We run parcel pick-up points in shops and want a robotic parcel locker: an indoor machine that keeps the parcels inside and hands each one out through a single opening.
We will own the machines, run them and pay for their repairs, and we expect to buy 150 a year.

1. It takes parcels up to 400 mm wide, 600 mm long and 400 mm high, weighing up to 20 kg. Couriers load through the same opening.
2. It holds at least 240 flat parcels (up to 90 mm high) at once.
3. It fits a floor space of 4.1 x 2.6 m under a 4.0 m ceiling, with everything that stands out counted. Its back is against a wall.
4. It weighs no more than 3.0 t empty.
5. The parcel arrives 0.9 to 1.15 m above the floor, within 30 s of the customer showing a code. The front has a screen and a code reader.
6. No customer can reach moving machinery. A door that closes on a hand stops at a light touch.
7. The front carries a customer who leans on it with 500 N, and stays shut when pulled just as hard.
8. Each site has one 230 V, 32 A single-phase feed and one network cable, both from above. The machine draws no more than 3.6 kW.
9. Our technicians reach the drives and electronics from the front, without moving the machine. Belts, bearings and rollers are stock sizes.
10. It works in dry, heated shops.
11. It is a middle-priced machine: repairs over its life matter as much as the purchase, and it has to look at home in a good shop.

# The design

**What the parcels ask for**

Parcels of mixed height waste space on fixed shelves, so every parcel lies on a tray and the racks offer a tray level every 40 mm. A 90 mm parcel with its tray takes three levels. A full tray weighs about 22 kg, or 216 N, and that load sizes the handling.

**Two rows, one aisle, seven columns**

The parcels lie with their length into the rack. This gives columns at 500 mm pitch, racks 630 mm deep and an aisle of 830 mm between two rows. Sixty-four levels take 22 flat parcels in a column, so thirteen full columns and the spaces above and below the hatch offer about 290 places.

One row would be shallower, but 4.1 m holds only seven columns of it, or about 160 parcels even at the full 4.0 m of height. Parcels laid crosswise need columns of about 660 mm: five fit, and two rows of them hold about 235 at that height. Both fall short of 240.

**One mast between two loaders**

A mast with a single loader has to run 3,000 mm to serve seven columns, and needs room for itself beyond the last one. I put the mast between two loaders that stand 1,500 mm apart. It then runs only 1,500 mm, each loader serves four columns in both rows, and both reach the middle column, where the hatch is. The price is a second lift and loader.

**Sliding the tray, not lifting it**

A fork that carries the tray into the hatch would hold 216 N at 0.73 m from the aisle's middle, 158 N·m at full reach. Here the tray always rests on something: acetal rails on the loader and in the hatch, or steel lips in the rack. A magnet on a belt-driven head pulls and pushes it by a steel strap, so the telescope carries only itself and the head.

Four 2 mm feet drop over the lips' ends and keep a parked tray from creeping. Drawing it out lifts half its weight up 30° ramps: 108 × tan(30° + 11°) ≈ 94 N, plus 22 N of friction. The magnet is rated at 400 N on thick steel and the head's 200 W servo gives 210 N. The magnet's hold on the 2.66 mm strap is to be tested.

The arm strokes 300 mm each way, and its belts double that at the inner loader. Towing a tray takes about 165 N there (43 N of friction, and 30 kg at 4 m/s²), so twice that at the arm, plus 34 N for its own mass: 365 N. The 400 W actuator gives 570 N. One 12 mm shaft drives both sides, so that they stay level.

To change rows, the telescope tows the tray onto the far rack's lips, dips under it, returns and grips its other end. This takes about five free levels.

**Racks and trays**

The racks need 1,712 lips. Separate brackets would be endless work, so a turret press forms the lips from 0.91 mm sheet, which is welded to tube posts. A lip is 11 mm wide. With the tray pushed to one side, 4.8 mm still carries it.

Trays are the one piece in real quantity: 266 a machine, 40,000 a year. That pays for an injection mould in glass-filled polypropylene and a progressive die for the strap.

**Lifts**

A loaded lift weighs an estimated 74 kg, or 726 N. A 2 kW gearmotor through a short belt gives 900 N at the lift belt, and 1,800 N at peak. There is no counterweight; a spring brake holds the load. Near both ends the driver's safe speed limit is set so that a full lift meets its buffer at no more than 1.2 m/s. At the lower one, with its weight over the buffer's 25 mm, that is 53 + 18 = 71 J; 1.4 m/s would bring 91 J to a buffer made for 90 J. The upper one is the same buffer: a full lift that rises at 2 m/s would bring it 148 - 18 = 130 J, and at 1.2 m/s it is 53 - 18 = 35 J. At peak, the short belt pulls with 2.0 kN, 45 mm outside the main shaft's front 6004 bearing. That bearing sees 2.0 × 167 / 122 = 2.7 kN from it and half of the lift belt's 1.8 kN: up to 3.6 kN before pre-tension, against a static rating of 5 kN. The pre-tension and the bearing's life have still to be worked out.

The load stands at most 340 mm from the upright. At rest that is 247 N·m over rollers 260 mm apart, or about 475 N on each of the four rollers, which run in grooves of the extruded 6061 uprights.

**Travel**

The mast weighs about 390 kg with both loaders full. An equal gearmotor rides on it and climbs along a fixed toothed belt with 1,030 N, enough for 2.6 m/s². The welded steel carriage runs on an H-shaped aluminium rail, and rollers at the mast's head follow a second rail under the ceiling. Near the ends the driver's safe speed limit is set so that a full mast meets its buffer at no more than 1 m/s, with 195 J. At 1.2 m/s it would bring 280 J to a buffer made for 260 J. These sums need the motor's torque cut before contact: at peak it would add 93 J here and 45 J at a lift's lower buffer, too much for either. The drivers' safe position limits have to be set for that.

**The hatch and its front**

The hatch has a glass door toward the customer and an aluminium one toward the aisle. The drives in the aisle have torque only while at least one is shut and the console is locked. Light curtains watch both openings, and the glass door's edge switches at 25 N. The glass, with its rack and edge, weighs about 75 N; its drive gives 180 N.

At 150 a year, moulds for a desk and hood nearly 600 mm wide don't pay, so both are vacuum-formed in ABS. Steel plates under their skins join them to aluminium jambs. The whole console swings open as the service door.

**Power and cables**

Three 2 kW drives together exceed the feed, so the controller staggers the axes. The rest adds 4 A, which with a power factor near 1 is up to 0.92 kW. With 3.2 kW for the axes that would make 4.1 kW in all, so they are held to 2.6 kW, which may slow the handover: 2.6 + 0.92 = 3.52 kW. At a power factor of 0.6 the axes then take 19 A, or 23 A with the rest. The drivers for mast, lifts and loaders ride in a cabinet on the mast, so the aisle's energy chain carries only supply, data and safety leads. Each lift has its own chain, and two small ones lie in each loader.

**Making and assembling it**

Most sheet parts are laser-cut and bent. Long constant sections are extruded, because they repeat and need little machining. The base and ceiling frames are each split into two weldments of about 100 and 80 kg, since the upper ones go up to 3.6 m.

The order is base frames, bottom rail, rack walls, ceiling frames with the top rail, and hatch. The finished mast is run in from one end. Trays, rack backs, cladding and console follow.

**Check against the brief**

1. Parcel size: met. The tray's bed is 425 x 608 mm and the opening 430 mm wide. In the hatch a 400 mm high parcel reaches 1,417 mm, under the raised rear door at 1,815 mm. Couriers load through the same opening. Handling 20 kg is to be tested.
2. Capacity: met, with 266 trays and about 290 places for 240 parcels.
3. Space: met, at about 3,715 x 2,310 x 3,620 mm, over the switch knobs and the hood, in 4,100 x 2,600 x 4,000 mm.
4. Mass: to be weighed. The parts' volumes and densities give about 2,700 kg.
5. Handover: height met, with the tray at 1,020 mm, between 900 and 1,150 mm. The 30 s are to be tested with the axes held to 2.6 kW. Screen and reader: met.
6. Safety: the curtains, interlocks and door edge are to be tested.
7. Leaning and pulling with 500 N: to be tested. The lock itself holds 1,500 N.
8. Supply: voltage and both inlets met. The current and the 3.6 kW limit depend on the staggering. With the axes held to 2.6 kW the sums give 23 A and 3.52 kW; both are to be tested.
9. Service: missed until the technicians have a safe place to stand, and then to be tested, because access is tight. The way in is 440 mm wide (404 mm at the switch boxes) and at most 980 mm high, it begins 0.9 m up, and the hatch floor is not a step. Against falls, the technicians need a removable platform through the hatch, borne by the rack walls, with steps at both ends; its strength and the height left above it have to be worked out. So has the room for the inner steps: about 280 mm between rack and belts with the mast in the middle, and none if it stops with a loader behind the hatch. Belts, bearings and rollers are stock sizes.
10. Indoor use: met. The housing is not sealed, and a dry shop doesn't ask for it.
11. Price: not costed, and neither are the repairs over its life. Whether it looks at home in a good shop is for the buyer to judge.

I accept the first two of these weak spots; the third stays open:
- The lowest 540 mm stores nothing, because the carriage and the loader's depth need it.
- A mast fault stops both loaders.
- While a tray changes rows, its middle lies only 68 mm inside the lips (54 mm in the racks above and below the hatch), so a parcel with its weight at one end could tip. The next lips, 35 mm above its rims, then catch its inner end, about 375 mm further in, at a tilt of 5°. If they gave way, it could fall on a technician, so they must be tested with 20 kg at one end before release. The top level and the highest one under the hatch have no lips above them, so the controller lets no tray change rows there.

The model below still lacks the platform, which holds up its release.

design.py (build123d, millimetres) builds the pieces and their assembly, and ends with product, the parts list, where each made piece names the folder of its shop programs. Part 1 of 6:

FILE: design.py
"""Robotic parcel terminal: two rows of seven rack columns, one mast with two loaders, one console."""

import math
from collections import defaultdict, namedtuple

from build123d import *


# ---------------------------------------------------------------- sizes

# Materials, stock sheet and plate, screws
STEEL, DEEP_DRAW, GALVANISED = "mild steel S235", "steel DC01", "galvanised steel DX51D"
ALLOY, PROFILE, BENDING_ALLOY = "aluminium 6061-T6", "aluminium 6063-T6", "aluminium 5052-H32"
SKIN, THIN, SHEET, STOUT, PLATE, THICK = 1.21, 1.52, 1.9, 2.66, 6.35, 9.53
PITCHES, FINE_PITCH = {3: 0.5, 4: 0.7, 5: 0.8, 6: 1, 8: 1.25, 10: 1.5}, 1.5  # ISO coarse threads; the fine one of M12 and M16
CLEAR = {3: 3.4, 4: 4.5, 5: 5.5, 6: 6.6, 8: 9, 10: 11}  # ISO 273 medium clearance holes
CAP_HEADS = {3: 5.5, 4: 7, 5: 8.5, 6: 10, 8: 13, 10: 16}
BUTTON_HEADS = {4: 7.6, 5: 9.5, 6: 10.5, 8: 14}
HEX_HEADS, TAPPING_HEADS = {8: (13, 5.3), 10: (16, 6.4)}, {3.5: (6.6, 2.6)}  # across and high
KEYS, KEY_L, SERVO_KEY_L = {8: (2, 2, 1.2), 20: (6, 6, 3.5), 25: (8, 7, 4)}, 28, 16  # DIN 6885 A, by shaft: width, height, depth in the shaft
LEAD_IN = 0.8
SUNK_HEAD = 2.24  # ISO 10642 head, in thread diameters
WASHERS = {8: (8.4, 16, 1.6), 10: (10.5, 20, 2), 12: (13, 30, 6)}  # ISO 7089; the last is DIN 7349
RIVET_NUTS, CLINCH_HOLE = {4: (6.1, 8), 5: (7.1, 9), 6: (9.1, 11), 8: (11.1, 13)}, 5.4  # hole and length as set; hole of an M4 clinch nut

# House
WIDTH, DEPTH, HEIGHT = 3700, 2100, 3620
COLUMN = 500
WALL_XS = [COLUMN * (k - 3.5) for k in range(8)]
TRIM, TRIM_T, TRIM_Z = 80, 3, 5
FACE_X, FACE_Y = WIDTH / 2 - TRIM_T, DEPTH / 2 - TRIM_T
NARROW, WIDE = 532, 984
PANEL_SEAM = WALL_XS[6]
PANEL_FLANGE, PANEL_SCREW_INSET, PANEL_DROP, PANEL_HOOK_W = 47, 150, 14, 50
RIB_W, RIB_H, RIB_WALL, RIB_INSETS, RIB_L = 30, 15, 1.5, {WIDE: 52, NARROW: 70}, 3440
SIDE_PANELS = [(s * (PANEL_SEAM + shift), w) for s in (-1, 1) for shift, w in ((-WIDE / 2, WIDE), (NARROW / 2, NARROW))]
MIDDLE_PANEL = (0, NARROW)
END_PANELS = [(0, WIDE), (-(WIDE + NARROW) / 2, NARROW), ((WIDE + NARROW) / 2, NARROW)]
SIDE_SCREW_XS = sorted(c + s * (w / 2 - PANEL_SCREW_INSET) for c, w in [*SIDE_PANELS, MIDDLE_PANEL] for s in (-1, 1))
END_SCREW_YS = sorted(c + s * (w / 2 - PANEL_SCREW_INSET) for c, w in END_PANELS for s in (-1, 1))
STRIP_SCREW_X = NARROW / 2 - PANEL_SCREW_INSET
ROOF_SEAM, INLET_AT, INLET_D, INLET_SCREW = 748, (-170, -720), 30, 23
NETWORK_AT, NETWORK_D, RJ45, RJ45_LATCH = (170, -630), 24, (11.9, 6.9, 15), (6.2, 3.5)  # the socket's mouth is to IEC 60603-7
SWITCH_Z, SWITCH_XS, SWITCH_HOLE, SWITCH_PLATE = 1250, (-55, 55), 70, (610, 130, 38)  # isolator and stop button, in the left end wall

# Base and ceiling frames
TUBE, TUBE_R, LIGHT_WALL, HEAVY_WALL = 60, 5, 3, 4
FRAME_X, FRAME_Y = FACE_X - 2, FACE_Y - 2
BASE_Z, CEILING_Z = 10, 3555
BASE_TOP, CEILING_TOP = BASE_Z + TUBE, CEILING_Z + TUBE
SIDE_Y, END_X, CROSS_L = FRAME_Y - TUBE / 2, FRAME_X - TUBE / 2, 2 * (FRAME_Y - TUBE)
JOINT_X, JOINT_BOLT_YS, SPANNER_HOLE = WALL_XS[4] + TUBE / 2, (-850, -330, 330, 850), 22
LEG_Y, LEG_THREAD = 700, 16

# Racks
AISLE_Y = 415
POST_X, POST_Y, POST_WALL, POST_R = 30, 40, 2.5, 3
POST_YS = (AISLE_Y + POST_Y / 2, FRAME_Y - POST_Y / 2)
RACK_Y = (AISLE_Y + FRAME_Y) / 2
BAR_W, BAR_T, BAR_START, BAR_SCREW_YS = 50, 6, 407, (520, 930)
POST_Z = BASE_TOP + BAR_T
POST_L = CEILING_Z - BAR_T - POST_Z
LEVEL_0, LEVEL_PITCH, LEVELS = 540, 40, 64
LADDER_T, LADDER_W, LIP_H, LIP_L = 0.91, 600, 11, 528
LOW_LEVELS, HIGH_LEVELS = 6, 18
RACK_BACK_Y, RACK_BACK_FLANGE, RACK_BACK_R, RACK_BACK_L, RACK_BACK_ZS = 1027.5, 17, 2.5, 1320, (1150, 2480)
RACK_SCREW_Y, RACK_SCREW_ZS = 1036.5, (-620, 620)  # about a rack back's middle
STRUT_W, STRUT_T, STRUT_ZS = 30, 5, ((200, 1770), (3420, 1850))
GIRT, GIRT_Z, STRUT_PAD_L = (25, 25, 2), 1810, 140
STRUT_L = math.hypot(2 * POST_YS[1], STRUT_ZS[0][1] - STRUT_ZS[0][0])

# Tray for a parcel of 400 x 600 x 400; z = 0 is the underside of its rims
TRAY_L, TRAY_W, TRAY_BODY_W, TRAY_TOP, TRAY_BOTTOM = 620, 462, 430, 4, -26
TRAY_WALL, TRAY_FLOOR, TRAY_RIB, TRAY_RIB_Z, TRAY_DRAFT, TRAY_ROOT, TRAY_RIB_PITCH = 2.5, -3, 1.8, -21, 1, 1, 65
TRAY_RIB_XS, TRAY_RIB_YS = (-40, 40), [TRAY_RIB_PITCH * k for k in range(-4, 5)]
STRAP_W, STRAP_T, STRAP_R, STRAP_PLAY, HOOK_L, HOOK_T, BARB, GATE_D = 50, STOUT, 4, 1.2, 16, 2, 0.8, 4
HOOK_YS, TRAY_BODY_L = (-3.5 * TRAY_RIB_PITCH, 3.5 * TRAY_RIB_PITCH), TRAY_L - 2 * STRAP_T - STRAP_PLAY
TRAY_Y, TRAY_FOOT, TRAY_FOOT_X, TRAY_FOOT_W, TRAY_FOOT_L, TRAY_FOOT_Y = 716, 2, 229, 3, 20, LIP_L / 2 + 1.5
PARCEL = (340, 480, 260)

# Rails
RAIL_L, RAIL_FOOT, RAIL_FOOT_T, RAIL_WEB, RAIL_HEAD, RAIL_HEAD_T, TRACK_Z = 3620, 160, 10, 12, 104, 12, 150
RAIL_SCREW_Y, TOP_RAIL_T, TOP_RAIL_WEB, TOP_RAIL_Z = 68, 6, 10, 3507
CROSS_NUT_YS = [s * y for y in (*BAR_SCREW_YS, RAIL_SCREW_Y) for s in (-1, 1)]
TROUGH_Y, TROUGH_W, TROUGH_H, TROUGH_XS = 250, 90, 40, WALL_XS[4:7]
CHAIN_D, CHAIN_END_SCREW, CHAIN_FIXED_X = 22, 23, 150

# Bought belts, pulleys and rollers: teeth, outside diameter, belt width, thickness of the belt's back
MAIN_TEETH, MAIN_PITCH, MAIN_D, MAIN_W, MAIN_BACK = 25, 10, 77.7, 50, 2.5  # AT10
BIG_TEETH, BIG_D, SMALL_TEETH, SMALL_D, STAGE_W, STAGE_BACK = 32, 80.1, 28, 69.9, 50, 2.2  # HTD 8M; the belt bears 3200 N, and the gearmotor's peak pulls 2010
ARM_TEETH, ARM_D, HEAD_TEETH, HEAD_D, AT5_PITCH, AT5_W, AT5_BACK = 24, 37, 16, 24.2, 5, 16, 1.5  # AT5
ROLLER_D, ROLLER_W, ROLLER_STUD, ROLLER_HOLE, WHEEL_D, WHEEL_W, IDLER_D, IDLER_W = 30, 14, 25, 12.2, 80, 24.8, 120, 59.6  # 120 is the least for an idler on an AT10 belt's back
JAW_L, JAW_W, JAW_T, JAW_SCREW = 70, 30, 5, 11.5  # seven teeth, 400 N, for each end of a belt
JAW_SCREWS = [(x, y) for x in (-JAW_SCREW, JAW_SCREW) for y in (-JAW_L / 4, JAW_L / 4)]
CLAMP_L, CLAMP_T, CLAMP_SCREWS, CLAMP_Z = 200, 14, [(y, z) for y in (-33, 33) for z in (-75, -25, 25, 75)], 100
GRIP_XS, GRIP_T = (18, 98), 4  # the toothed plate under each end of the travel belt
GROOVE_Z = TRACK_Z - MAIN_BACK - GRIP_T

# Mast, about its own middle
MAST_X, TRAVEL, LOADER_X = 750, 755, 1.5 * COLUMN
MAST_W = 110
SIDE_OUT = MAST_W / 2 + PLATE
CARRIAGE_X, CARRIAGE_Z, DECK_Z, RIB_Z, HORN_Z, LUG_Z = 850, 100, 290, 305, 320, 455
NOSE_Z, NOSE_L, NOSE_ROLLER_X = TRACK_Z + 5, 60, 40
WHEEL_X, HOLD_X = 780, 700
WHEEL_Z, HOLD_Z = TRACK_Z + WHEEL_D / 2, TRACK_Z - RAIL_HEAD_T - ROLLER_D / 2 - 0.2
OMEGA_X, OMEGA_Z = MAIN_D / 2 + MAIN_BACK + IDLER_D / 2, TRACK_Z + IDLER_D / 2
AXLE_D, SPACER_D, SPACER_WALL, LONG_SPACER, SHORT_SPACER = 20, 25, 2, 60, 25
BUFFER_D, BUFFER_L, BUFFER_STUD, BUFFER_Z, RAIL_END_L, GUSSET_Y = 100, 100, 28, 215, 96, 29
RAIL_END_X = TRAVEL + CARRIAGE_X + PLATE + BUFFER_L
TRACK_SCREWS, BELT_SCREWS = [(45, -41), (45, 41)], [(73, -17), (73, 17)]
LOADER_W = 500
BACK_X = LOADER_X - LOADER_W / 2 - THICK
LIFT_PULLEY_X = BACK_X - MAIN_BACK - MAIN_D / 2
SHAFT_Z, TRAVEL_STAGE, LIFT_STAGE, STAGE_Y = 228, 164, 240, -106
GEARBOX, GEARBOX_Z, GEARBOX_SCREW, MAIN_MOTOR_H, MAIN_WATTS = 100, SHAFT_Z + TRAVEL_STAGE, 36, 250, 2000
LIFT_GEARBOX_X = LIFT_PULLEY_X - math.sqrt(LIFT_STAGE**2 - TRAVEL_STAGE**2)
JOURNAL_D, SEAT_D, SHAFT_FRONT, SHAFT_BACK = 20, 25, -134, 69
BEARING_6004, BEARING_6801, SEAT_PRESS, SEAT_LEAD = (20, 42, 12), (12, 21, 5), 0.01, 0.5  # the outer rings' seats are M7
BALL_6004, SEAT_PLAY, WAVE_SPRING, FLANGE_6801 = 6.35, 0.02, 3, (23.2, 1.1)  # a floating seat is H7; the fitted length of its spring
SPIGOT_D, HOUSING_D, HOUSING_T, HOUSING_EYE = 90, 116, 10, 36
HOUSING_SCREWS = [(sx * 36.5, sz * 36.5) for sx in (-1, 1) for sz in (-1, 1)]
UPRIGHT_X, UPRIGHT_W, UPRIGHT_TOP, LAND_T, UPRIGHT_WALL, GROOVE_W, GROOVE_DEPTH = 410, 100, 3385, 10, 5, 30.6, 16
FOOT_SCREWS = [(-30, 305), (-30, 375), (-30, 440), (30, 305)]
CROWN_SCREWS, CROWN_Z, CROWN_CAP_Z, TOP_PULLEY_Z = [(-30, 3370), (30, 3370)], 3355, 3494, 3438
CROWN_XS, CROWN_ROLLER_X = (-50, 85), -28
TOP_SLOT, OMEGA_SLOT, GEARBOX_SLOT = 14, 8, 6  # the travel by which each belt is tensioned
JACK_LUG, JACK_X, JACK_Y, GEARBOX_JACK_Y = (12, 16, 20), OMEGA_X + 18, 7, (GEARBOX - MAST_W) / 2
DRAW_BLOCK, DRAW_SCREWS = (30, 18, 40), [(LIFT_PULLEY_X - UPRIGHT_X, s * (MAST_W - SHORT_SPACER) / 2) for s in (-1, 1)]  # wide, below and above the axle
CROSSBAR_W, CROSSBAR_H, CROSSBAR_WALL, CROSSBAR_ZS = 100, 50, 4, (835, 2165, 3265)
CROSSBAR_L = 2 * (UPRIGHT_X - UPRIGHT_W / 2 - THICK)
BRACE, BRACE_ANGLE, BRACE_Z = 50, 50, 2700
BRACE_RISE = CROSSBAR_L / 2 * math.tan(math.radians(BRACE_ANGLE))
END_PLATE_SCREWS = [(y, z) for y in (-36, 36) for z in (-43, 43)]
CABINET_X, CABINET_SCREW_XS, FEED_X, SOCKET_X, SOCKET_H = 338, (-290, 0, 290), 110, 22, 22
CABINET_GROMMET, CABINET_CHAIN, BACK_CHAIN, CHAIN_ARM_SCREWS = (150, 1700), (150, 1840), (150, 50), [(170, 255), (230, 255)]
CHAIN_AXIS, CHAIN_END_L, CABINET_BUTTON_Z = CHAIN_D / 2 + 5, 18, 1330
CHAIN_GUIDE_X, CHAIN_GUIDE_Z, CHAIN_GUIDE_L = CABINET_CHAIN[0] - CHAIN_AXIS, 2350, 1120
CHAIN_GUIDE_SCREWS = [(CHAIN_GUIDE_X + 50, z) for z in (1900, 2010, 2120)]
SHAFT_XS, GEARBOX_XS = (-LIFT_PULLEY_X, 0, LIFT_PULLEY_X), (-LIFT_GEARBOX_X, 0, LIFT_GEARBOX_X)
SIDE_ROLLER_Y, TOP_ROLLER_Y = (RAIL_HEAD + ROLLER_D) / 2 + 0.1, (TOP_RAIL_WEB + ROLLER_D) / 2 + 0.2
BRACE_L = CROSSBAR_L / math.cos(math.radians(BRACE_ANGLE))

# Lift carriage and loader, about the loader's middle; z = 0 is the tray level
CONSOLE_LEVEL, PARKED_LEVEL = LEVEL_0 + 12 * LEVEL_PITCH, LEVEL_0 + 32 * LEVEL_PITCH
BACK_W, BACK_TOP, CHEEK_T, CHEEK_Y, CHEEK_X = 420, 240, 12.7, 57, UPRIGHT_X - 14
CHEEK_SCREW_ZS, LIFT_ROLLER_ZS = (-80, 30, 200), (-115, 145)
LIFT_BUFFER_D, LIFT_BUFFER_L, LIFT_BUFFER_STUD, LOW_BUFFER_X, HIGH_BUFFER = 80, 60, 9, 565, (85, 105)  # the high one about the upright's middle
BACK_SCREW_ZS = (-115, -35)
BACK_SCREWS = [(y, z) for y in (-180, -110, 110, 180) for z in BACK_SCREW_ZS]
CAMERA, CAMERA_SCREW, CAMERA_LEAD, LOADER_CAMERA = 28, 19, 40, (182, 195)
LOADER_L, PROFILE_X, PROFILE_TOP, PROFILE_BOTTOM, PROFILE_WALLS, PROFILE_LAND = 770, 220, -6, -158, (4, 6, 12), 9
SLIDE_XS, SLIDE_Z, SLIDE_LIP, SLIDE_SCREW_X, SLIDE_SCREW_YS = (222, 234, 242), -10, 10, 228, (-330, 0, 330)
BEAM_W, BEAM_T, BEAM_YS, BEAM_SCREW_X, BEAM_SCREW_Y, ANCHOR_SEAT = 50, 25, (-300, 0, 300), 234, 14, 18
COVER_Z = PROFILE_BOTTOM - BEAM_T
LIFT_LOW, LIFT_HIGH = DECK_Z + LIFT_BUFFER_L + SHEET - COVER_Z, LEVEL_0 + (LEVELS - 1) * LEVEL_PITCH + 30  # where the buffers touch
BUFFER_LUG_Z = LIFT_HIGH + BACK_TOP + LIFT_BUFFER_L
ARM_L, PULLEY_Y, ARM_SHAFT_Z, GUIDE_H = 760, 360, -100, 16
WORK_STROKE, STROKE = 300, 305  # each way; the buffers touch at the second, and have 5 more before anything else meets
HEAD_TRAVEL, HEAD_STROKE = 615, 310  # from end to end at work; each way to the buffers, which have 4 more
STOP_D, STOP_L, STOP_Z, STOP_BLOCK, STOP_SCREW_X, ARM_STOP_X = 10, 14, 15, (26, 20, 20), 6.5, 138
GUIDE_STOP_Y, ARM_STOP_Y = STROKE + JAW_L / 2 + STOP_L + STOP_BLOCK[1] / 2, STROKE + STOP_L + STOP_BLOCK[1]
HEAD_STOP_Y = GUIDE_STOP_Y + HEAD_STROKE - STROKE
# Size 15 miniature guides: the wide one carries the arm, the narrow one the inner loader and the head. z: its level on a rail module; blocks: where its carriages stand.
Guide = namedtuple("Guide", "name z length blocks rail_w rail_h block_w block_l skirt m thread block_screws rail_screws")
WIDE_GUIDE = Guide("Wide guide", -61, ARM_L, (-37.5, 37.5), 42, 9.5, 60, 54.8, 3.4, 4, 4.7, [(x, y) for x in (-22.5, 22.5) for y in (-10, 10)],
                   [(x, s * y) for x in (-11.5, 11.5) for y in (100, 220, 340) for s in (-1, 1)])
NARROW_GUIDE = Guide("Narrow guide", -54, 680, (0,), 15, 10, 32, 58.8, 4, 3, 4.5, [(x, y) for x in (-12.5, 12.5) for y in (-12.5, 12.5)],
                     [(0, s * y) for y in (40, 160, 240, 320) for s in (-1, 1)])
RAIL_SEAT, SKIRT_Z = 4.5, NARROW_GUIDE.z - NARROW_GUIDE.block_w / 2 - 2
ARM_IDLER_Y, HEAD_IDLER_Y = -360.6, -362.9  # with the belts stretched
ECCENTRICS, ECCENTRIC_OFF, ECCENTRIC_T = {6: (11, 14), 8: (13, 17)}, 1.5, 3  # by bolt: spigot, across the flats; turned to tension and track a belt
MODULE_W, MODULE_WALL, MODULE_TOP, MODULE_BOTTOM, MODULE_WEB_END, MODULE_CORNER = 44, 6, -37, -124, 335, 6.5
MODULE_X = PROFILE_X - GUIDE_H - MODULE_W / 2
LINK_T, LINK_SCREW_YS, LINK_SCREW_Z, ACTUATOR, ACTUATOR_X, ACTUATOR_SCREW = 3.04, (-290, -100, 100, 290), -112, 60, 96, 22
LINK_X, LINK_Z = MODULE_X - MODULE_W / 2, ARM_SHAFT_Z - ACTUATOR / 2
LINK_L, HOME_X, HOME_SLOT_W = 690, -112, 32
COLLAR_X, FLAT_DEPTH, PIN_D, PIN_L = ACTUATOR_X + ACTUATOR / 2 + 6, 0.5, 4, 30
ARM_BELT_R, ARM_HUB_L = ARM_D / 2 + AT5_BACK, MODULE_W - 2 * MODULE_WALL - 0.2
HANGER_T, HANGER_L, HANGER_TOP = 5, JAW_L, -30
INNER_X, INNER_TOP, INNER_T, INNER_WALL = LINK_X - GUIDE_H - HANGER_T, -34, 3.2, 4
CHANNEL_X, CHANNEL_Z, CHANNEL_T = 52, -74, 6
SERVO, SERVO_SHAFT_D, SERVO_SHAFT_L, SERVO_SCREW = 42, 8, 33, 14
ACTUATOR_L, HEAD_SERVO_L, DOOR_SERVO_L = 135, 125, 155
HEAD_PULLEY_Z, HEAD_BELT_X = INNER_TOP - INNER_T - SERVO / 2, -33
HEAD_BELT_Z = HEAD_PULLEY_Z + HEAD_D / 2 + AT5_BACK
# At each end of the head's travel a magnet stands 5 ahead of the inner loader, so the telescope stays clear of the trays below the one that it takes.
HEAD_W, HEAD_L, HEAD_Z, HEAD_H, FOOT_W, HEAD_SCREW_X, SENSOR_X, SENSOR_PITCH, SENSOR_STUD = 124, 75, -32, 36, 100, 33, 50, 1, 16
HEAD_CABLE_X, HEAD_CABLE_Y, FLAT_JUNCTION, FLAT_JUNCTION_Y = 34, 28, (20, 20, 12), -2
MAGNET_W, MAGNET_H, MAGNET_L, MAGNET_Z, PAD_T, HEAD_POSE = 60, 20, 35, -6.5, 5, -HEAD_TRAVEL / 2
MAGNET_FACE, FOOT_STEM, FOOT_SEAT = HEAD_L / 2 + PAD_T + MAGNET_L, NARROW_GUIDE.block_w / 2 + 1, 4.5
HAND_OVER = RACK_Y - (HEAD_POSE + MAGNET_FACE + TRAY_L / 2)  # a tray's way from the loader into the hatch
HEAD_SERVO_X, SLEEVE_L, SLEEVE_FOOT, MAGNET_STUD_L, HOME_SCREW_XS = -CHANNEL_X - INNER_WALL - SERVO / 2, 32, 4, 115, (HOME_X - 8, HOME_X + 8)
ARM_SHAFT_D, ARM_SHAFT_PLAY, DRIVE_SHAFT_L, DRIVE_SHAFT_PINS = BEARING_6801[0], 0.02, 2 * MODULE_X + MODULE_W, (-MODULE_X, COLLAR_X, MODULE_X)
# The loader's two small energy chains lie on their sides: one on the chain floor, up to the arm, and one on the connection plate, up to the inner loader.
SMALL_CHAIN_D, SMALL_END, SMALL_END_L, SMALL_END_SCREWS, SMALL_CHAIN_R = 18, 22, 30, [(18, -8), (18, 8)], 57.5
CHAIN_FLOOR_XS, CHAIN_FLOOR_YS, CHAIN_FLOOR_SCREWS = (-50, 121), (-380, 330), [(x, y) for x in (-42, 113) for y in BEAM_YS if y]
ARM_CHAIN_FIXED, INNER_CHAIN_MOVING = (-20, 10, PROFILE_BOTTOM + THIN), (HEAD_SERVO_X, -10, LINK_Z + SMALL_END + 1.5)
ARM_CHAIN_MOVING = (ARM_CHAIN_FIXED[0] + 2 * SMALL_CHAIN_R, ARM_CHAIN_FIXED[1], LINK_Z - LINK_T)
INNER_CHAIN_FIXED, CABLE_WINDOW, CABLE_WINDOW_AT = (INNER_CHAIN_MOVING[0] + 2 * SMALL_CHAIN_R, ARM_CHAIN_FIXED[1], LINK_Z), (90, 80), (70, 80)
BOARD_T, BOARD_R, SCREW_HOLE, STANDOFF_L = 1.6, 2, 3.2, 6
LOADER_BOARD, LOADER_BOARD_AT, LIGHT_BOARD, BOARD_INSET = (100, 60), (-40, -150), (180, 50), 5
BOARD_TERMINAL_XS, BOARD_TERMINAL_Z = (-32, -16, 0, 16, 32), COVER_Z - SHEET + STANDOFF_L + BOARD_T + 3
LID, LID_SCREW_X, COVER_GROMMETS, COVER_EARTH = (132, 80, 23), 60, [(-170, -150), (-170, 150)], (-110, 220)

# Customer console; its back stands 5 clear of the wall
CONSOLE_Y, SILL_Z, OPENING_H, SLOPE = -1052, 1040, 1002, 18.5
LINTEL_Z, CONSOLE_X, SHELL_T = SILL_Z + OPENING_H, 290, 3.5
JAMB_X, JAMB_FRONT, JAMB_BEVEL, JAMB_BACK, JAMB_WALL, JAMB_WEB_X = 215, 58, 7, 11, 4, 250
JAMB_SCREW_SS, DESK_PLATE_T, DESK_EAR_T, NOTCH_R, WINDOW_R, WINDOW_GAP = (24, 42), 4.76, 3.8, 8.5, 4.2, 0.3
SCREEN, SCREEN_FRAME, SCREEN_S, SCREEN_SCREWS = (217, 136), (240, 160), 122, [(x, s) for x in (-128, 128) for s in (80, 164)]
WELL, WELL_X, WELL_S, WELL_DEPTH, WELL_SCREW_SS = (66, 108), 170, 110, 40, (44, 176)
SCANNER, SCANNER_X, SCANNER_S = (76, 58), 78, 86
DESK_OUT, DESK_LEAN, DESK_FACE_H, HOOD_H, HOOD_TOP_SLOPE = 208, 14, 128, 114, 16
FASCIA_X, FASCIA_FLAT, FASCIA_SIDE, FASCIA_FRONT, FASCIA_LIP_X, FASCIA_R = 268, 219, -1076, -1105, 245, 4.5
LOWER_FASCIA_TOP, UPPER_FASCIA_BOTTOM, TAB_L, TAB_W, TAB_SCREW, CAP_T = 910, 2120, 36, 15, 20, 2.28
HINGE_AXIS, HINGE_ZS, HINGE_L, HINGE_SCREW, HINGE_SWING = (-296, -1055), (1200, 1880), 70, 20, 95
HINGE_LEAF_Y, HINGE_KNUCKLE, LEAF_T, GUIDE_FACE_Y = -1085, 11, 3, -FRAME_Y - 3
LOCK, LOCK_X, LOCK_Y, LOCK_Z, LOCK_SCREWS, KEY_HOLE = (40, 40, 120), 184, -1132, 838, [(-8, 52), (-8, 110)], 24  # inside the desk
DESK_RISER, DESK_BOW, DESK_TIE, DESK_LEAD_Z = (-252, -1071), (-200, -1215), (-100, -1125), LOWER_FASCIA_TOP + 25  # the way of the desk's leads
STRIKE_Z, STRIKE_Y, STRIKE_T, STRIKE_FOOT, STRIKE_SCREW, TONGUE = 928, -1085, 3, 30, 8, (16, 14)

# Inner console, about its own middle, with the customer at -y
LINER_X, LINER_ZS, LINER_L = COLUMN / 2 - POST_X / 2 - SHEET, (825, 2260), 616
FLOOR_Z, ROOF_Z, PAN_SCREW_YS, PAN_SCREW_UP = 835, 2060, (-200, 200), 50
TRAY_RAIL, TRAY_RAIL_SCREW_YS = (10, 20, 590), (-240, 0, 240)
TRAY_RAIL_Z = CONSOLE_LEVEL - TRAY_FOOT - TRAY_RAIL[1] / 2
# The beams pass between the tray's bed and the doors, clear of any parcel, and begin below the sill.
CURTAIN, CURTAIN_Y, CURTAIN_Z, BEAM_Y, CURTAIN_SCREW_Y, CURTAIN_SCREW_Z = (14, 20, 1000), 301, 1528, 308.5, 258, 460
POST_FACE, LINER_HOLE_Z, CURTAIN_HOLE_Y, CURTAIN_HOLE_Z = RACK_Y - AISLE_Y, ROOF_Z + 110, 245, 2015
DOOR_W, DOOR_T, DOOR_OFF, DOOR_TOP, DOOR_SLOT, GUIDE_LEG_T = 480, 5, 9, 2110, 8, 3
DOOR_GUIDE_XS, DOOR_LINER_T, SAFETY_EDGE = (233.5, 242, 244, 262), 1.3, (460, 10, 22, 18)  # the edge: wide, thick, below and above the glass's edge
DOOR_SWITCH, DOOR_SWITCH_AT, DOOR_SWITCH_SCREW = (36, 24, 22), (60, -302), 24
FRONT_DOOR_Z, FRONT_DOOR_LIFT, REAR_DOOR_Z, REAR_DOOR_LIFT, REAR_DOOR_T, DOOR_STOP_L = 1030, 980, FLOOR_Z, 980, 4.76, 20
FRONT_GUIDE_ZS = (900, DOOR_TOP + FRONT_DOOR_LIFT + DOOR_STOP_L)
REAR_GUIDE_ZS = (REAR_DOOR_Z - DOOR_STOP_L, DOOR_TOP + REAR_DOOR_LIFT + DOOR_STOP_L)
FRONT_GUIDE_SCREW_ZS = (1060, 1540, 2600, 3070)
FRONT_SHARED_ZS = (LOWER_FASCIA_TOP + TAB_SCREW, UPPER_FASCIA_BOTTOM - TAB_SCREW, *(z + s * HINGE_SCREW for z in HINGE_ZS for s in (-1, 1)))
REAR_GUIDE_SCREW_ZS = [sum(REAR_GUIDE_ZS) / 2 + dz for dz in (-1050, -350, 350, 1050)]
MODULE, PINION_TEETH, RACK, RACK_X, RACK_TEETH = 1.5, 20, 12, -225, 218
PINION_Y, PINION_Z = -(POST_FACE + DOOR_OFF) + RACK - MODULE + MODULE * PINION_TEETH / 2, ROOF_Z + SHEET + SERVO / 2
DOOR_SERVO_X = RACK_X - RACK / 2 + SERVO_SHAFT_L
LIGHT_AT, CEILING_CAMERA, CEILING_EARTH, CEILING_HOLE_Y = (0, -110), (0, 40), (-100, 60), -20

# Electrics: each unit's size, and where it sits in the mast cabinet (x, z) or the supply box (x, y)
UNITS = {"Main driver": (170, 200, 78), "Small driver": (90, 130, 45), "Power supply": (110, 150, 60), "Motion controller": (190, 120, 60),
         "Brake resistor": (60, 220, 30), "Terminal block": (260, 50, 45), "Computer": (150, 180, 60), "Backup supply": (110, 150, 130),
         "Mains filter": (60, 110, 50), "Breaker": (36, 85, 70), "Contactor": (45, 80, 90), "Safety relay": (90, 100, 70), "Network switch": (60, 110, 60),
         "Branch breaker": (36, 85, 70)}
EAR = 7
CABINET_UNITS = [("Main driver", x, 1120) for x in (-220, 0, 220)] + [("Small driver", x, 1480) for x in (-255, -135, 135, 255)] + [
    ("Power supply", -230, 1740), ("Motion controller", 0, 1740), ("Brake resistor", 270, 1740), ("Terminal block", -110, 945),
    ("Safety relay", -70, 2000), ("Network switch", 70, 2000)]
SUPPLY_UNITS = [("Computer", -120, -150), ("Backup supply", 20, -165), ("Power supply", 140, -165), ("Small driver", -148, 38), ("Small driver", -48, 38),
                ("Network switch", 40, 38), ("Safety relay", 135, 38), ("Mains filter", -160, 190), ("Breaker", -90, 190), ("Contactor", -20, 190), ("Contactor", 50, 190),
                ("Branch breaker", 95, 190)]
SUPPLY_X, SUPPLY_Y, SUPPLY_H = 200, 265, 220
SUPPLY_LID_SCREWS = [(s * (SUPPLY_X + 14), y) for s in (-1, 1) for y in (-170, 170)]
SUPPLY_GROMMET_XS, SUPPLY_GROMMET_Z, GROMMET_D, SMALL_GROMMET_D = (-150, -90, 90, 150), 160, 30, 14
GROMMETS = {"Grommet": (24, GROMMET_D, SHEET), "Small grommet": (9, SMALL_GROMMET_D, SHEET), "Plate grommet": (9, SMALL_GROMMET_D, THICK),
            "Channel grommet": (13, 18, CHANNEL_T), "Crossbar grommet": (21, 25, CROSSBAR_H)}  # bore, hole, wall
SWITCH_BOX, SWITCH_SCREW, SERVICE_AT, HATCH_BUTTON = 80, 47, (-215, 945), (0, 1650)  # the last two on a liner
INLET_DEPTH, WASHER_T, LUG_T, LUG_D, LUG_L, SUPPLY_EARTH, CABINET_EARTH = 30, 0.6, 0.8, 5, 17, (130, 190), (-290, 920)

X, Y, Z = Vector(1, 0, 0), Vector(0, 1, 0), Vector(0, 0, 1)
STANDING = (Align.CENTER, Align.CENTER, Align.MIN)
CUT = Mode.SUBTRACT


# ---------------------------------------------------------------- features

def toward(point, way):
    """The place at a point whose z axis runs along way."""
    way = Vector(way).normalized()
    return Location(Plane(origin=point, x_dir=Y if abs(way.X) > 0.9 else X, z_dir=way))


def block(xs, ys, zs, mode=Mode.ADD):
    with Locations((sum(xs) / 2, sum(ys) / 2, sum(zs) / 2)):
        Box(abs(xs[1] - xs[0]), abs(ys[1] - ys[0]), abs(zs[1] - zs[0]), mode=mode)


def both(half):
    return -half, half


def bosses(way, points, d, length, mode=Mode.ADD):
    with Locations(*[toward(p, way) for p in points]):
        Cylinder(d / 2, length, align=STANDING, mode=mode)


def holes(way, points, d, depth):
    bosses(way, points, d, depth, CUT)


def countersunk(way, points, m, depth):
    holes(way, points, CLEAR[m], depth)
    with Locations(*[toward(p, way) for p in points]):
        Cone(SUNK_HEAD * m / 2, m / 2, (SUNK_HEAD - 1) * m / 2, align=STANDING, mode=CUT)


def counterbored(way, points, m, depth, head_depth):
    holes(way, points, CLEAR[m], depth)
    holes(way, points, CAP_HEADS[m] + 0.7, head_depth)


def blind_tapped(way, points, m, depth):
    """A thread, the tap drill three pitches deeper, and the drill's point."""
    core, drilled = round(m - PITCHES[m] + 0.001, 1), depth + 3 * PITCHES[m]
    holes(way, points, m, depth)
    holes(way, points, core, drilled)
    with Locations(*[toward(Vector(p) + Vector(way) * drilled, way) for p in points]):
        Cone(core / 2, 0, 0.3 * core, align=STANDING, mode=CUT)


def mirrored(half):
    """A symmetric outline from its right half."""
    return [*half, *[(-u, v) for u, v in reversed(half) if u]]


def outline(points, *voids, radius=0):
    with BuildSketch() as section:
        Polygon(*points, align=None)
        for void in voids:
            Polygon(*void, align=None, mode=CUT)
        if radius:
            fillet(section.vertices(), radius)
    return section.sketch


def corners(us, vs):
    return [(us[0], vs[0]), (us[1], vs[0]), (us[1], vs[1]), (us[0], vs[1])]


def tube_section(w, h, wall, r):
    with BuildSketch() as section:
        RectangleRounded(w, h, r)
        RectangleRounded(w - 2 * wall, h - 2 * wall, r - wall, mode=CUT) if r > wall else Rectangle(w - 2 * wall, h - 2 * wall, mode=CUT)
    return section.sketch


def folded(points, t, r):
    """The section of bent sheet: points follow its outer skin, turning left at every bend of inside radius r."""
    outer = [Vector(p) for p in points]
    lefts = [Z.cross(b - a).normalized() for a, b in zip(outer, outer[1:])]
    inner = [p + (a + b) * t / (1 + a.dot(b)) for p, a, b in zip(outer, [lefts[0], *lefts], [*lefts, lefts[-1]])]
    with BuildSketch() as section:
        with BuildLine():
            FilletPolyline(*outer, radius=r + t)
            FilletPolyline(*inner, radius=r)
            Line(outer[0], inner[0])
            Line(outer[-1], inner[-1])
        make_face()
    return section.sketch


def channel(half, z, height, t, r=None):
    """An upright U of bent sheet, its underside at z."""
    return folded([(-half, z + height), (-half, z), (half, z), (half, z + height)], t, r or t)


def turned(profile):
    """A half section (radius, z) about the z axis."""
    return Plane.XZ * outline(profile)


def belt_loop(d1, d2, span, back):
    """A belt's back round two pulleys, at the origin and at span along x."""
    lean = math.asin((d1 - d2) / 2 / span)
    s, c = math.sin(lean), math.cos(lean)
    with BuildSketch() as section:
        for extra, mode in ((back, Mode.ADD), (0, CUT)):
            a, b = d1 / 2 + extra, d2 / 2 + extra
            with BuildLine():
                ThreePointArc((a * s, a * c), (-a, 0), (a * s, -a * c))
                Line((a * s, -a * c), (span + b * s, -b * c))
                ThreePointArc((span + b * s, -b * c), (span + b, 0), (span + b * s, b * c))
                Line((span + b * s, b * c), (a * s, a * c))
            make_face(mode=mode)
    return section.sketch


def board_holes(size, at=(0, 0)):
    return [(at[0] + a * (size[0] / 2 - BOARD_INSET), at[1] + b * (size[1] / 2 - BOARD_INSET)) for a in (-1, 1) for b in (-1, 1)]


def unit_screws(name, x, y):
    return [(x, y + s * (UNITS[name][1] / 2 + EAR)) for s in (-1, 1)]


def upright_screws(guide):
    """Of a guide's carriages on a rail module's wall, as (y, z)."""
    return [(middle + y, guide.z + x) for middle in guide.blocks for x, y in guide.block_screws]


def stop_screws(x, ys):
    return [(x + dx, y) for dx in both(STOP_SCREW_X) for y in ys]


def small_end_screws(at, side):
    """Of a small chain end whose flange lies toward that side."""
    return [(at[0] + side * x, at[1] + y) for x, y in SMALL_END_SCREWS]


def keyway(bore):
    """In a hub about z, toward +x."""
    w, h, depth = KEYS[bore]
    block((0, bore / 2 + h - depth + 0.2), both(w / 2), both(50), CUT)


def square(half, u=0, v=0):
    return [(u + a * half, v + b * half) for a in (-1, 1) for b in (-1, 1)]


# ---------------------------------------------------------------- frames and racks

def side_tube(x0, x1):
    with BuildPart() as part:
        extrude(Plane.YZ.offset(x0) * tube_section(TUBE, TUBE, LIGHT_WALL, TUBE_R), x1 - x0, dir=X)
        holes(-Z, [(x, 0, TUBE / 2) for x in SIDE_SCREW_XS if x0 < x < x1], RIVET_NUTS[5][0], LIGHT_WALL)
    return part.part


def make_long_side_tube():
    return side_tube(-FRAME_X, JOINT_X)


def make_short_side_tube():
    return side_tube(JOINT_X, FRAME_X)


def make_end_tube():
    with BuildPart() as part:
        extrude(Plane.XZ * tube_section(TUBE, TUBE, LIGHT_WALL, TUBE_R), CROSS_L / 2, both=True)
        holes(-Z, [(0, y, TUBE / 2) for y in END_SCREW_YS], RIVET_NUTS[5][0], LIGHT_WALL)
    return part.part


def make_joint_tube():
    with BuildPart() as part:
        extrude(Plane.XZ * tube_section(TUBE, TUBE, LIGHT_WALL, TUBE_R), CROSS_L / 2, both=True)
        holes(-X, [(TUBE / 2, y, 0) for y in JOINT_BOLT_YS], CLEAR[8], TUBE)
        holes(-X, [(TUBE / 2, y, 0) for y in JOINT_BOLT_YS], SPANNER_HOLE, LIGHT_WALL)
    return part.part


def make_cross_tube():
    """Carries two rack walls and a rail; upside down in the ceiling, where the leg threads take lifting eyes."""
    with BuildPart() as part:
        extrude(Plane.XZ * tube_section(TUBE, TUBE, HEAVY_WALL, TUBE_R), CROSS_L / 2, both=True)
        holes(X, [(-TUBE / 2, y, 0) for y in JOINT_BOLT_YS], CLEAR[8], TUBE)
        holes(X, [(-TUBE / 2, y, 0) for y in JOINT_BOLT_YS], SPANNER_HOLE, HEAVY_WALL)
        holes(-Z, [(0, y, TUBE / 2) for y in both(LEG_Y)], LEG_THREAD, TUBE)
        holes(-Z, [(0, y, TUBE / 2) for y in CROSS_NUT_YS], RIVET_NUTS[8][0], HEAVY_WALL)
        holes(-Z, [(0, TROUGH_Y, TUBE / 2)], RIVET_NUTS[5][0], HEAVY_WALL)
    return part.part


def make_levelling_leg():
    with BuildPart() as part:
        revolve(turned([(5, 0), (30, 0), (30, 5), (14, 8), (8, 8), (8, BASE_TOP), (5, BASE_TOP)]), Axis.Z)
        with BuildSketch(Plane.XY.offset(BASE_TOP)):
            RegularPolygon(5.1, 6, major_radius=False)
        extrude(amount=-10, mode=CUT)
    return part.part


# Each post's rivet nuts: the way into the post, their thread, and their heights.
POST_NUTS = {"Console front post": (-Y, 4, (*FRONT_GUIDE_SCREW_ZS, *FRONT_SHARED_ZS)), "Console aisle post": (Y, 4, REAR_GUIDE_SCREW_ZS)}


def post_face(way, z):
    return Vector(-way.X * POST_X / 2, -way.Y * POST_Y / 2, z - POST_Z)


def post(name, outer=False):
    """Precision tube to EN 10305-5; each wall is welded in a jig and straightened to 1 mm. The outer posts take the rack backs' screws."""
    with BuildPart() as part:
        extrude(tube_section(POST_X, POST_Y, POST_WALL, POST_R), POST_L, dir=Z)
        if name in POST_NUTS:
            way, m, heights = POST_NUTS[name]
            holes(way, [post_face(way, z) for z in heights], RIVET_NUTS[m][0], POST_WALL)
        if outer:
            holes(X, [(-POST_X / 2, RACK_SCREW_Y - POST_YS[1], z + dz - POST_Z) for z in RACK_BACK_ZS for dz in RACK_SCREW_ZS], RIVET_NUTS[5][0], POST_X)
    return part.part


def make_post():
    return post("Post")


def make_outer_post():
    return post("Outer post", outer=True)


def make_console_front_post():
    return post("Console front post", outer=True)


def make_console_aisle_post():
    return post("Console aisle post")


def make_wall_bar():
    """Foot or head of a rack wall, with a way to the leg and a vent for each post."""
    with BuildPart() as part:
        block(both(BAR_W / 2), (BAR_START, FRAME_Y), (0, BAR_T))
        holes(-Z, [(0, y, BAR_T) for y in BAR_SCREW_YS], CLEAR[8], BAR_T)
        holes(-Z, [(0, LEG_Y, BAR_T)], 18, BAR_T)
        holes(-Z, [(0, y, BAR_T) for y in POST_YS], CLEAR[6], BAR_T)
    return part.part


def ladder(levels):
    """A sheet with one lip for each tray level; the lips are turned up in pairs."""
    opening = LIP_H + LADDER_T / 2
    with BuildPart() as part:
        with BuildSketch():
            Rectangle(LADDER_W, (levels + 1) * LEVEL_PITCH)
            with GridLocations(0, 2 * LEVEL_PITCH, 1, levels // 2), GridLocations(0, LEVEL_PITCH + opening, 1, 2):
                Rectangle(LIP_L, opening, mode=CUT)
        extrude(amount=LADDER_T)
        with BuildSketch():
            with GridLocations(0, LEVEL_PITCH, 1, levels):
                Rectangle(LIP_L, LADDER_T)
        extrude(amount=LADDER_T + LIP_H)
    return part.part


def make_ladder():
    return ladder(LEVELS)


def make_low_ladder():
    return ladder(LOW_LEVELS)


def make_high_ladder():
    return ladder(HIGH_LEVELS)


def make_rack_back():
    """Two are screwed between the outer posts of a column: they hold its width, brace the rack along the aisle, and stop the trays"""
    with BuildPart() as part:
        extrude(channel((COLUMN - POST_X) / 2, 0, RACK_BACK_FLANGE, LADDER_T, RACK_BACK_R), RACK_BACK_L / 2, both=True)
        holes(X, [(-COLUMN / 2, RACK_SCREW_Y - RACK_BACK_Y, z) for z in RACK_SCREW_ZS], CLEAR[5], COLUMN)
    return part.part


def make_strut_pad():
    """Welded to a corner post, it holds struts and girt clear of a loader that runs into the buffers"""
    with BuildPart() as part:
        extrude(tube_section(POST_Y, POST_X, POST_WALL, POST_R), STRUT_PAD_L / 2, both=True)
        holes(-X, [(POST_Y / 2, 0, z - GIRT_Z) for z in (STRUT_ZS[0][1], GIRT_Z, STRUT_ZS[1][1])], RIVET_NUTS[6][0], POST_WALL)
    return part.part


SWITCH_PLATE_XS = [RACK_Y - END_PANELS[2][0] + x for x in SWITCH_XS]


def make_switch_plate():
    """Welded to the left end's front wall, it holds the isolator and a stop button right behind the wall panel"""
    length, width, legs = SWITCH_PLATE
    with BuildPart() as part:
        extrude(Plane.YZ * channel(width / 2, 0, legs, SHEET), length / 2, both=True)
        holes(Z, [(x, y) for x in SWITCH_PLATE_XS for y in both(SWITCH_SCREW)], CLINCH_HOLE, SHEET)
        holes(Z, [(x, 0) for x in SWITCH_PLATE_XS], GROMMET_D, SHEET)
    return part.part


def make_strut():
    with BuildPart() as part:
        block((0, STRUT_T), both(STRUT_L / 2 + 10), both(STRUT_W / 2))
        holes(-X, [(STRUT_T, y, 0) for y in both(STRUT_L / 2)], CLEAR[6], STRUT_T)
    return part.part


def make_girt():
    """Spans an end of the house, and backs its wall panels at half height."""
    w, h, wall = GIRT
    with BuildPart() as part:
        extrude(Plane.XZ * tube_section(w, h, wall, 3), POST_YS[1] + 15, both=True)
        holes(-X, [(w / 2, y, 0) for y in both(POST_YS[1])], CLEAR[6], w)
        holes(-X, [(w / 2, y, 0) for y in both(POST_YS[1])], 14, wall)
    return part.part


def bottom_rail_section():
    foot, neck, belly, groove = BASE_TOP + RAIL_FOOT_T, TRACK_Z - RAIL_HEAD_T, GROOVE_Z - RAIL_HEAD_T, MAIN_W / 2 + 1
    return outline(mirrored([(RAIL_FOOT / 2, BASE_TOP), (RAIL_FOOT / 2, foot), (RAIL_WEB / 2 + 5, foot), (RAIL_WEB / 2, foot + 5), (RAIL_WEB / 2, belly - 5), (RAIL_WEB / 2 + 5, belly),
                             (groove, belly), (groove + neck - belly, neck), (RAIL_HEAD / 2, neck), (RAIL_HEAD / 2, TRACK_Z), (groove, TRACK_Z), (groove, GROOVE_Z)]), radius=0.6)


def make_bottom_rail():
    """An H beam with two tracks on top; the travel belt lies between them, teeth down."""
    with BuildPart() as part:
        extrude(Plane.YZ * bottom_rail_section(), RAIL_L / 2, both=True)
        holes(-Z, [(x, y, BASE_TOP + RAIL_FOOT_T) for x in WALL_XS for y in both(RAIL_SCREW_Y)], CLEAR[8], RAIL_FOOT_T)
        for z, screws in ((TRACK_Z, TRACK_SCREWS), (GROOVE_Z, BELT_SCREWS)):
            holes(-Z, [(s * (RAIL_END_X + x), y, z) for s in (-1, 1) for x, y in screws], 8, RAIL_HEAD_T)
    return part.part


def make_belt_grip():
    """The travel belt's teeth lie in its grooves."""
    with BuildPart() as part:
        block(GRIP_XS, both(MAIN_W / 2), (GROOVE_Z, GROOVE_Z + GRIP_T))
        with Locations((sum(GRIP_XS) / 2, 0, GROOVE_Z + GRIP_T)), GridLocations(MAIN_PITCH, 0, 7, 1):
            Box(MAIN_PITCH / 2, MAIN_W, 2 * MAIN_BACK, mode=CUT)
        holes(Z, [(x, y, GROOVE_Z) for x, y in BELT_SCREWS], CLEAR[8], GRIP_T)
    return part.part


def top_rail_section():
    neck = CEILING_Z - TOP_RAIL_T
    return outline(mirrored([(TOP_RAIL_WEB / 2, TOP_RAIL_Z), (TOP_RAIL_WEB / 2, neck), (RAIL_FOOT / 2, neck), (RAIL_FOOT / 2, CEILING_Z)]), radius=1)


def make_top_rail():
    with BuildPart() as part:
        extrude(Plane.YZ * top_rail_section(), RAIL_L / 2, both=True)
        holes(-Z, [(x, y, CEILING_Z) for x in WALL_XS for y in both(RAIL_SCREW_Y)], CLEAR[8], TOP_RAIL_T)
    return part.part


def make_rail_end():
    """Presses an end of the travel belt onto its grip, and carries the buffer."""
    with BuildPart() as part:
        extrude(Plane.XZ * folded([(0, BUFFER_Z + BUFFER_D / 2), (0, TRACK_Z), (RAIL_END_L, TRACK_Z)], PLATE, 8), RAIL_HEAD / 2 + 3, both=True)
        holes(Z, [(x, y, TRACK_Z) for x, y in TRACK_SCREWS + BELT_SCREWS], CLEAR[8], PLATE)
        holes(X, [(0, 0, BUFFER_Z)], CLEAR[10], PLATE)
    return part.part

def make_rail_gusset():
    foot, top, corner = TRACK_Z + PLATE, BUFFER_Z + BUFFER_D / 2 - 5, 10
    with BuildPart() as part:
        extrude(Plane.XZ * outline([(PLATE + corner, foot), (RAIL_END_L - 5, foot), (RAIL_END_L - 5, foot + corner), (PLATE + corner, top), (PLATE, top), (PLATE, foot + corner)]),
                PLATE / 2, both=True)
    return part.part


def make_chain_trough():
    with BuildPart() as part:
        extrude(Plane.YZ.offset(CHAIN_FIXED_X - 40) * channel(TROUGH_W / 2, 0, TROUGH_H, SHEET), TROUGH_XS[-1] - CHAIN_FIXED_X + 70, dir=X)
        holes(Z, [(x, 0, 0) for x in TROUGH_XS], CLEAR[5], SHEET)
        holes(Z, [(CHAIN_FIXED_X, y, 0) for y in both(CHAIN_END_SCREW)], CLINCH_HOLE, SHEET)
    return part.part


# ---------------------------------------------------------------- trays

def tray_hook():
    """A snap hook beside the tray plate's edge."""
    x, ledge, root = STRAP_W / 2 + 0.1, TRAY_RIB_Z - STRAP_T, TRAY_FLOOR - 1
    profile = [(x, root), (x, ledge), (x - BARB, ledge), (x - BARB, ledge - 0.5), (x + 0.7, TRAY_BOTTOM), (x + HOOK_T - 0.5, TRAY_BOTTOM), (x + HOOK_T, root)]
    with BuildPart() as part:
        extrude(Plane.XZ * outline(profile), HOOK_L / 2, both=True)
        extrude(Plane.YZ * outline(mirrored([(HOOK_L / 2 - 0.4, TRAY_BOTTOM), (HOOK_L / 2, root)])), STRAP_W, both=True, mode=Mode.INTERSECT)
    return part.part


def tray_foot():
    """The tray slides on four of these. In the rack they drop over the lips' ends and keep it in its place, until a magnet draws their 30 degree ramps up."""
    start, end, ramp = TRAY_FOOT_Y, TRAY_FOOT_Y + TRAY_FOOT_L, TRAY_FOOT / math.tan(math.radians(30))
    with BuildPart() as part:
        extrude(Plane.YZ * outline([(start, 0), (start + ramp, -TRAY_FOOT), (end - ramp, -TRAY_FOOT), (end, 0)]), TRAY_FOOT_W / 2, both=True)
    return part.part


def tray_inside():
    with BuildSketch() as sketch:
        Rectangle(TRAY_BODY_W - 2 * TRAY_WALL, TRAY_BODY_L - 2 * TRAY_WALL)
        chamfer(sketch.vertices(), 4)
    return sketch.sketch


def tray_pocket():
    """What the mould's upper half forms: the bed, and a window over each hook."""
    with BuildPart() as part:
        extrude(Plane.XY.offset(TRAY_TOP) * tray_inside(), TRAY_FLOOR - TRAY_TOP, taper=TRAY_DRAFT)
        fillet(part.edges().group_by(Axis.Z)[0], TRAY_ROOT)
        with BuildSketch(Plane.XY.offset(TRAY_RIB_Z - STRAP_T)):
            with Locations(*[(x, y) for x in both(STRAP_W / 2 - 2.9) for y in HOOK_YS]):
                Rectangle(6, HOOK_L + 2)
        extrude(amount=STRAP_T - TRAY_RIB_Z, taper=-TRAY_DRAFT)
    return part.part


def tray_rib(under):
    with BuildSketch() as section:
        Polygon(*mirrored([(TRAY_RIB / 2 - 0.15, TRAY_RIB_Z), (TRAY_RIB / 2, under), (2 * TRAY_RIB, under), (2 * TRAY_RIB, under + 1)]), align=None)
        fillet([v for v in section.vertices() if abs(v.X) < TRAY_RIB and v.Y > TRAY_RIB_Z + 1], TRAY_ROOT * 0.7)
    return section.sketch


def make_tray():
    """Its rims rest on the lips of a column; the cross ribs carry the parcel from rim to rim."""
    length, under = TRAY_BODY_L, TRAY_FLOOR - TRAY_WALL
    with BuildPart() as part:
        with BuildSketch():
            RectangleRounded(TRAY_W, length, 8)
        extrude(amount=TRAY_TOP, taper=TRAY_DRAFT)
        with BuildSketch():
            RectangleRounded(TRAY_BODY_W, length - 0.2, 8)
        extrude(amount=TRAY_BOTTOM, taper=TRAY_DRAFT)
        extrude(Plane.XY.offset(TRAY_BOTTOM) * tray_inside(), under - TRAY_BOTTOM, taper=TRAY_DRAFT, mode=CUT)
        fillet([e for e in part.edges() if abs(e.center().Z - under) < 0.01], TRAY_ROOT)
        rib = tray_rib(under)
        extrude([Plane.XZ * Pos(x, 0) * rib.face() for x in TRAY_RIB_XS], length / 2 - 1.5, both=True)
        extrude([Plane.YZ * Pos(y, 0) * rib.face() for y in TRAY_RIB_YS], TRAY_BODY_W / 2 - 1.5, both=True)
        with Locations((0, 0, TRAY_BOTTOM)):  # the mould's gate
            Cone(GATE_D / 2, GATE_D / 2 + 0.3, under - TRAY_BOTTOM, align=STANDING)
        notch = outline(mirrored([(STRAP_W / 2 + 1, TRAY_BOTTOM), (STRAP_W / 2 + 0.5, TRAY_RIB_Z + STRAP_R)]))
        extrude([Plane.XZ.offset(y) * notch.face() for y in both(length / 2)], 5, both=True, mode=CUT)
        hook = tray_hook()
        add([Pos(0, y, 0) * Rot(0, 0, turn) * hook for y in HOOK_YS for turn in (0, 180)])
        foot = tray_foot()
        add([Pos(x, 0, 0) * Rot(0, 0, turn) * foot for x in both(TRAY_FOOT_X) for turn in (0, 180)])
        add(tray_pocket(), mode=CUT)
    return part.part


def make_tray_plate():
    """One steel strap under the tray; its turned-up ends are what the magnets grip."""
    end, under = TRAY_L / 2, TRAY_RIB_Z - STRAP_T
    with BuildPart() as part:
        extrude(Plane.YZ * folded([(-end, TRAY_TOP), (-end, under), (end, under), (end, TRAY_TOP)], STRAP_T, STRAP_R), STRAP_W / 2, both=True)
        holes(-Z, [(0, y, TRAY_RIB_Z) for y in (-TRAY_RIB_PITCH, 0, TRAY_RIB_PITCH)], 7, STRAP_T)
    return part.part


def make_parcel():
    with BuildPart() as part:
        Box(*PARCEL, align=STANDING)
        fillet(part.edges(), 3)
    return part.part


# ---------------------------------------------------------------- cladding

def wall_panel(width):
    """It hangs by its flange, which is screwed down over the roof."""
    high = CEILING_TOP + 2 * SKIN
    with BuildPart() as part:
        extrude(Plane.YZ * folded([(PANEL_FLANGE, high), (0, high), (0, BASE_Z - 2)], SKIN, SKIN), width / 2, both=True)
        holes(-Z, [(x, FACE_Y - SIDE_Y, high) for x in both(width / 2 - PANEL_SCREW_INSET)], CLEAR[5], SKIN)
    return part.part


def make_panel_hook():
    """Bonded behind a panel's foot, it drops over the base frame's tube"""
    middle, inside, z = FACE_Y - SIDE_Y, FACE_Y - SIDE_Y + TUBE / 2 + 0.3, BASE_TOP + 0.5
    with BuildPart() as part:
        extrude(Plane.YZ * folded([(SKIN, z + 50), (SKIN, z), (middle, z)], SHEET, SHEET), PANEL_HOOK_W / 2, both=True)
        extrude(Plane.YZ * folded([(inside + SHEET, z + SHEET - PANEL_DROP), (inside + SHEET, z + SHEET), (middle, z + SHEET)], SHEET, SHEET), PANEL_HOOK_W / 2, both=True)
    return part.part


def make_wide_panel():
    return wall_panel(WIDE)  # a wall is butt-jointed from panels that the punch press can take


def make_narrow_panel():
    return wall_panel(NARROW)


def make_switch_panel():
    """The knobs stand in holes that leave room to lift it off its hooks"""
    with BuildPart() as part:
        add(wall_panel(NARROW))
        holes(Y, [(x, 0, SWITCH_Z) for x in SWITCH_XS], SWITCH_HOLE, SKIN)
    return part.part


def make_panel_rib():
    with BuildPart() as part:
        extrude(tube_section(RIB_W, RIB_H, RIB_WALL, 1), RIB_L / 2, both=True)
    return part.part


def trim_section():
    with BuildSketch() as section:
        Polygon((0, 0), (-TRIM, 0), (-TRIM, -TRIM_T), (-TRIM_T, -TRIM_T), (-TRIM_T, -TRIM), (0, -TRIM), align=None)
        fillet(section.vertices().sort_by_distance((0, 0))[0], 5)
        fillet([v for v in section.vertices() if min(v.X, v.Y) < 1 - TRIM and max(v.X, v.Y) > -1], 1.5)
    return section.sketch


def make_corner_trim():
    with BuildPart() as part:
        extrude(trim_section(), HEIGHT - TRIM_Z, dir=Z)
    return part.part


ROOF_NUTS = [(x + dx, y, 0) for x, y in (INLET_AT, NETWORK_AT) for dx in both(INLET_SCREW)]


def make_middle_roof():
    with BuildPart() as part:
        block(both(ROOF_SEAM), both(FRAME_Y - 1), (0, SKIN))
        holes(Z, [(x, y, 0) for x in SIDE_SCREW_XS if abs(x) < ROOF_SEAM for y in both(SIDE_Y)], CLEAR[5], SKIN)
        holes(Z, [INLET_AT], INLET_D + 0.5, SKIN)
        holes(Z, [NETWORK_AT], NETWORK_D + 0.5, SKIN)
        holes(Z, ROOF_NUTS, CLINCH_HOLE, SKIN)
    return part.part


def make_end_roof():
    with BuildPart() as part:
        block((ROOF_SEAM, FRAME_X - 1), both(FRAME_Y - 1), (0, SKIN))
        holes(Z, [(x, y, 0) for x in SIDE_SCREW_XS if x > ROOF_SEAM for y in both(SIDE_Y)] + [(END_X, y, 0) for y in END_SCREW_YS], CLEAR[5], SKIN)
    return part.part


def fascia_line(grow=0):
    """The right half of the fascia's outline, from its front to the wall."""
    return [(FASCIA_FLAT + grow * 0.27, FASCIA_FRONT - grow), (FASCIA_X + grow, FASCIA_SIDE - grow * 0.57)]


def fascia(far, near):
    """From the floor or roof (far) to the console (near), where two tabs run on behind the desk or hood."""
    back, way = -FRAME_Y - GUIDE_LEG_T, math.copysign(1, near - far)
    right = [*fascia_line(), (FASCIA_X, back), (FASCIA_LIP_X, back)]
    with BuildPart() as part:
        extrude(Plane.XY.offset(far) * folded([*[(-x, y) for x, y in reversed(right)], *right], THIN, FASCIA_R), abs(near - far), dir=Z * way)
        for s in (-1, 1):
            block((s * FASCIA_LIP_X, s * (FASCIA_LIP_X + TAB_W)), (back, back - THIN), (near, near + way * TAB_L))
        holes(-Y, [(x, back, near + way * TAB_SCREW) for x in both(COLUMN / 2)], CLEAR[4], THIN)
    return part.part


def make_lower_fascia():
    return fascia(BASE_Z - 2, LOWER_FASCIA_TOP)


def make_upper_fascia():
    return fascia(CEILING_TOP + SKIN + CAP_T, UPPER_FASCIA_BOTTOM)


def make_fascia_cap():
    """Closes a fascia's far end, and drops over two screw heads on the frame."""
    tongue = STRIP_SCREW_X + 30
    with BuildPart() as part:
        with BuildSketch() as sketch:
            Polygon(*mirrored([*fascia_line(-THIN), (FASCIA_X - THIN, -FRAME_Y - 8), (tongue, -FRAME_Y - 8), (tongue, PANEL_FLANGE - FACE_Y)]), align=None)
            fillet(sketch.vertices(), FASCIA_R)
        extrude(amount=CAP_T, dir=Z)
        holes(Z, [(x, -SIDE_Y, 0) for x in both(STRIP_SCREW_X)], CAP_HEADS[5] + 0.5, CAP_T)
    return part.part


# ---------------------------------------------------------------- customer console

def leaning(y, z, degrees):
    """The plane through y, z whose normal is turned so far from +z toward the customer."""
    return Plane(origin=(0, y, z), x_dir=X, z_dir=(0, -math.sin(math.radians(degrees)), math.cos(math.radians(degrees))))


def facet(a, b, c):
    return Plane(origin=a, z_dir=(Vector(b) - Vector(a)).cross(Vector(c) - Vector(a)))


# The desk stands about its top's back edge. The hood stands about its underside's back edge, tipped down until it is nearly level.
TILT = math.radians(SLOPE)
HOOD_TIP = (SLOPE + HOOD_TOP_SLOPE) / 2
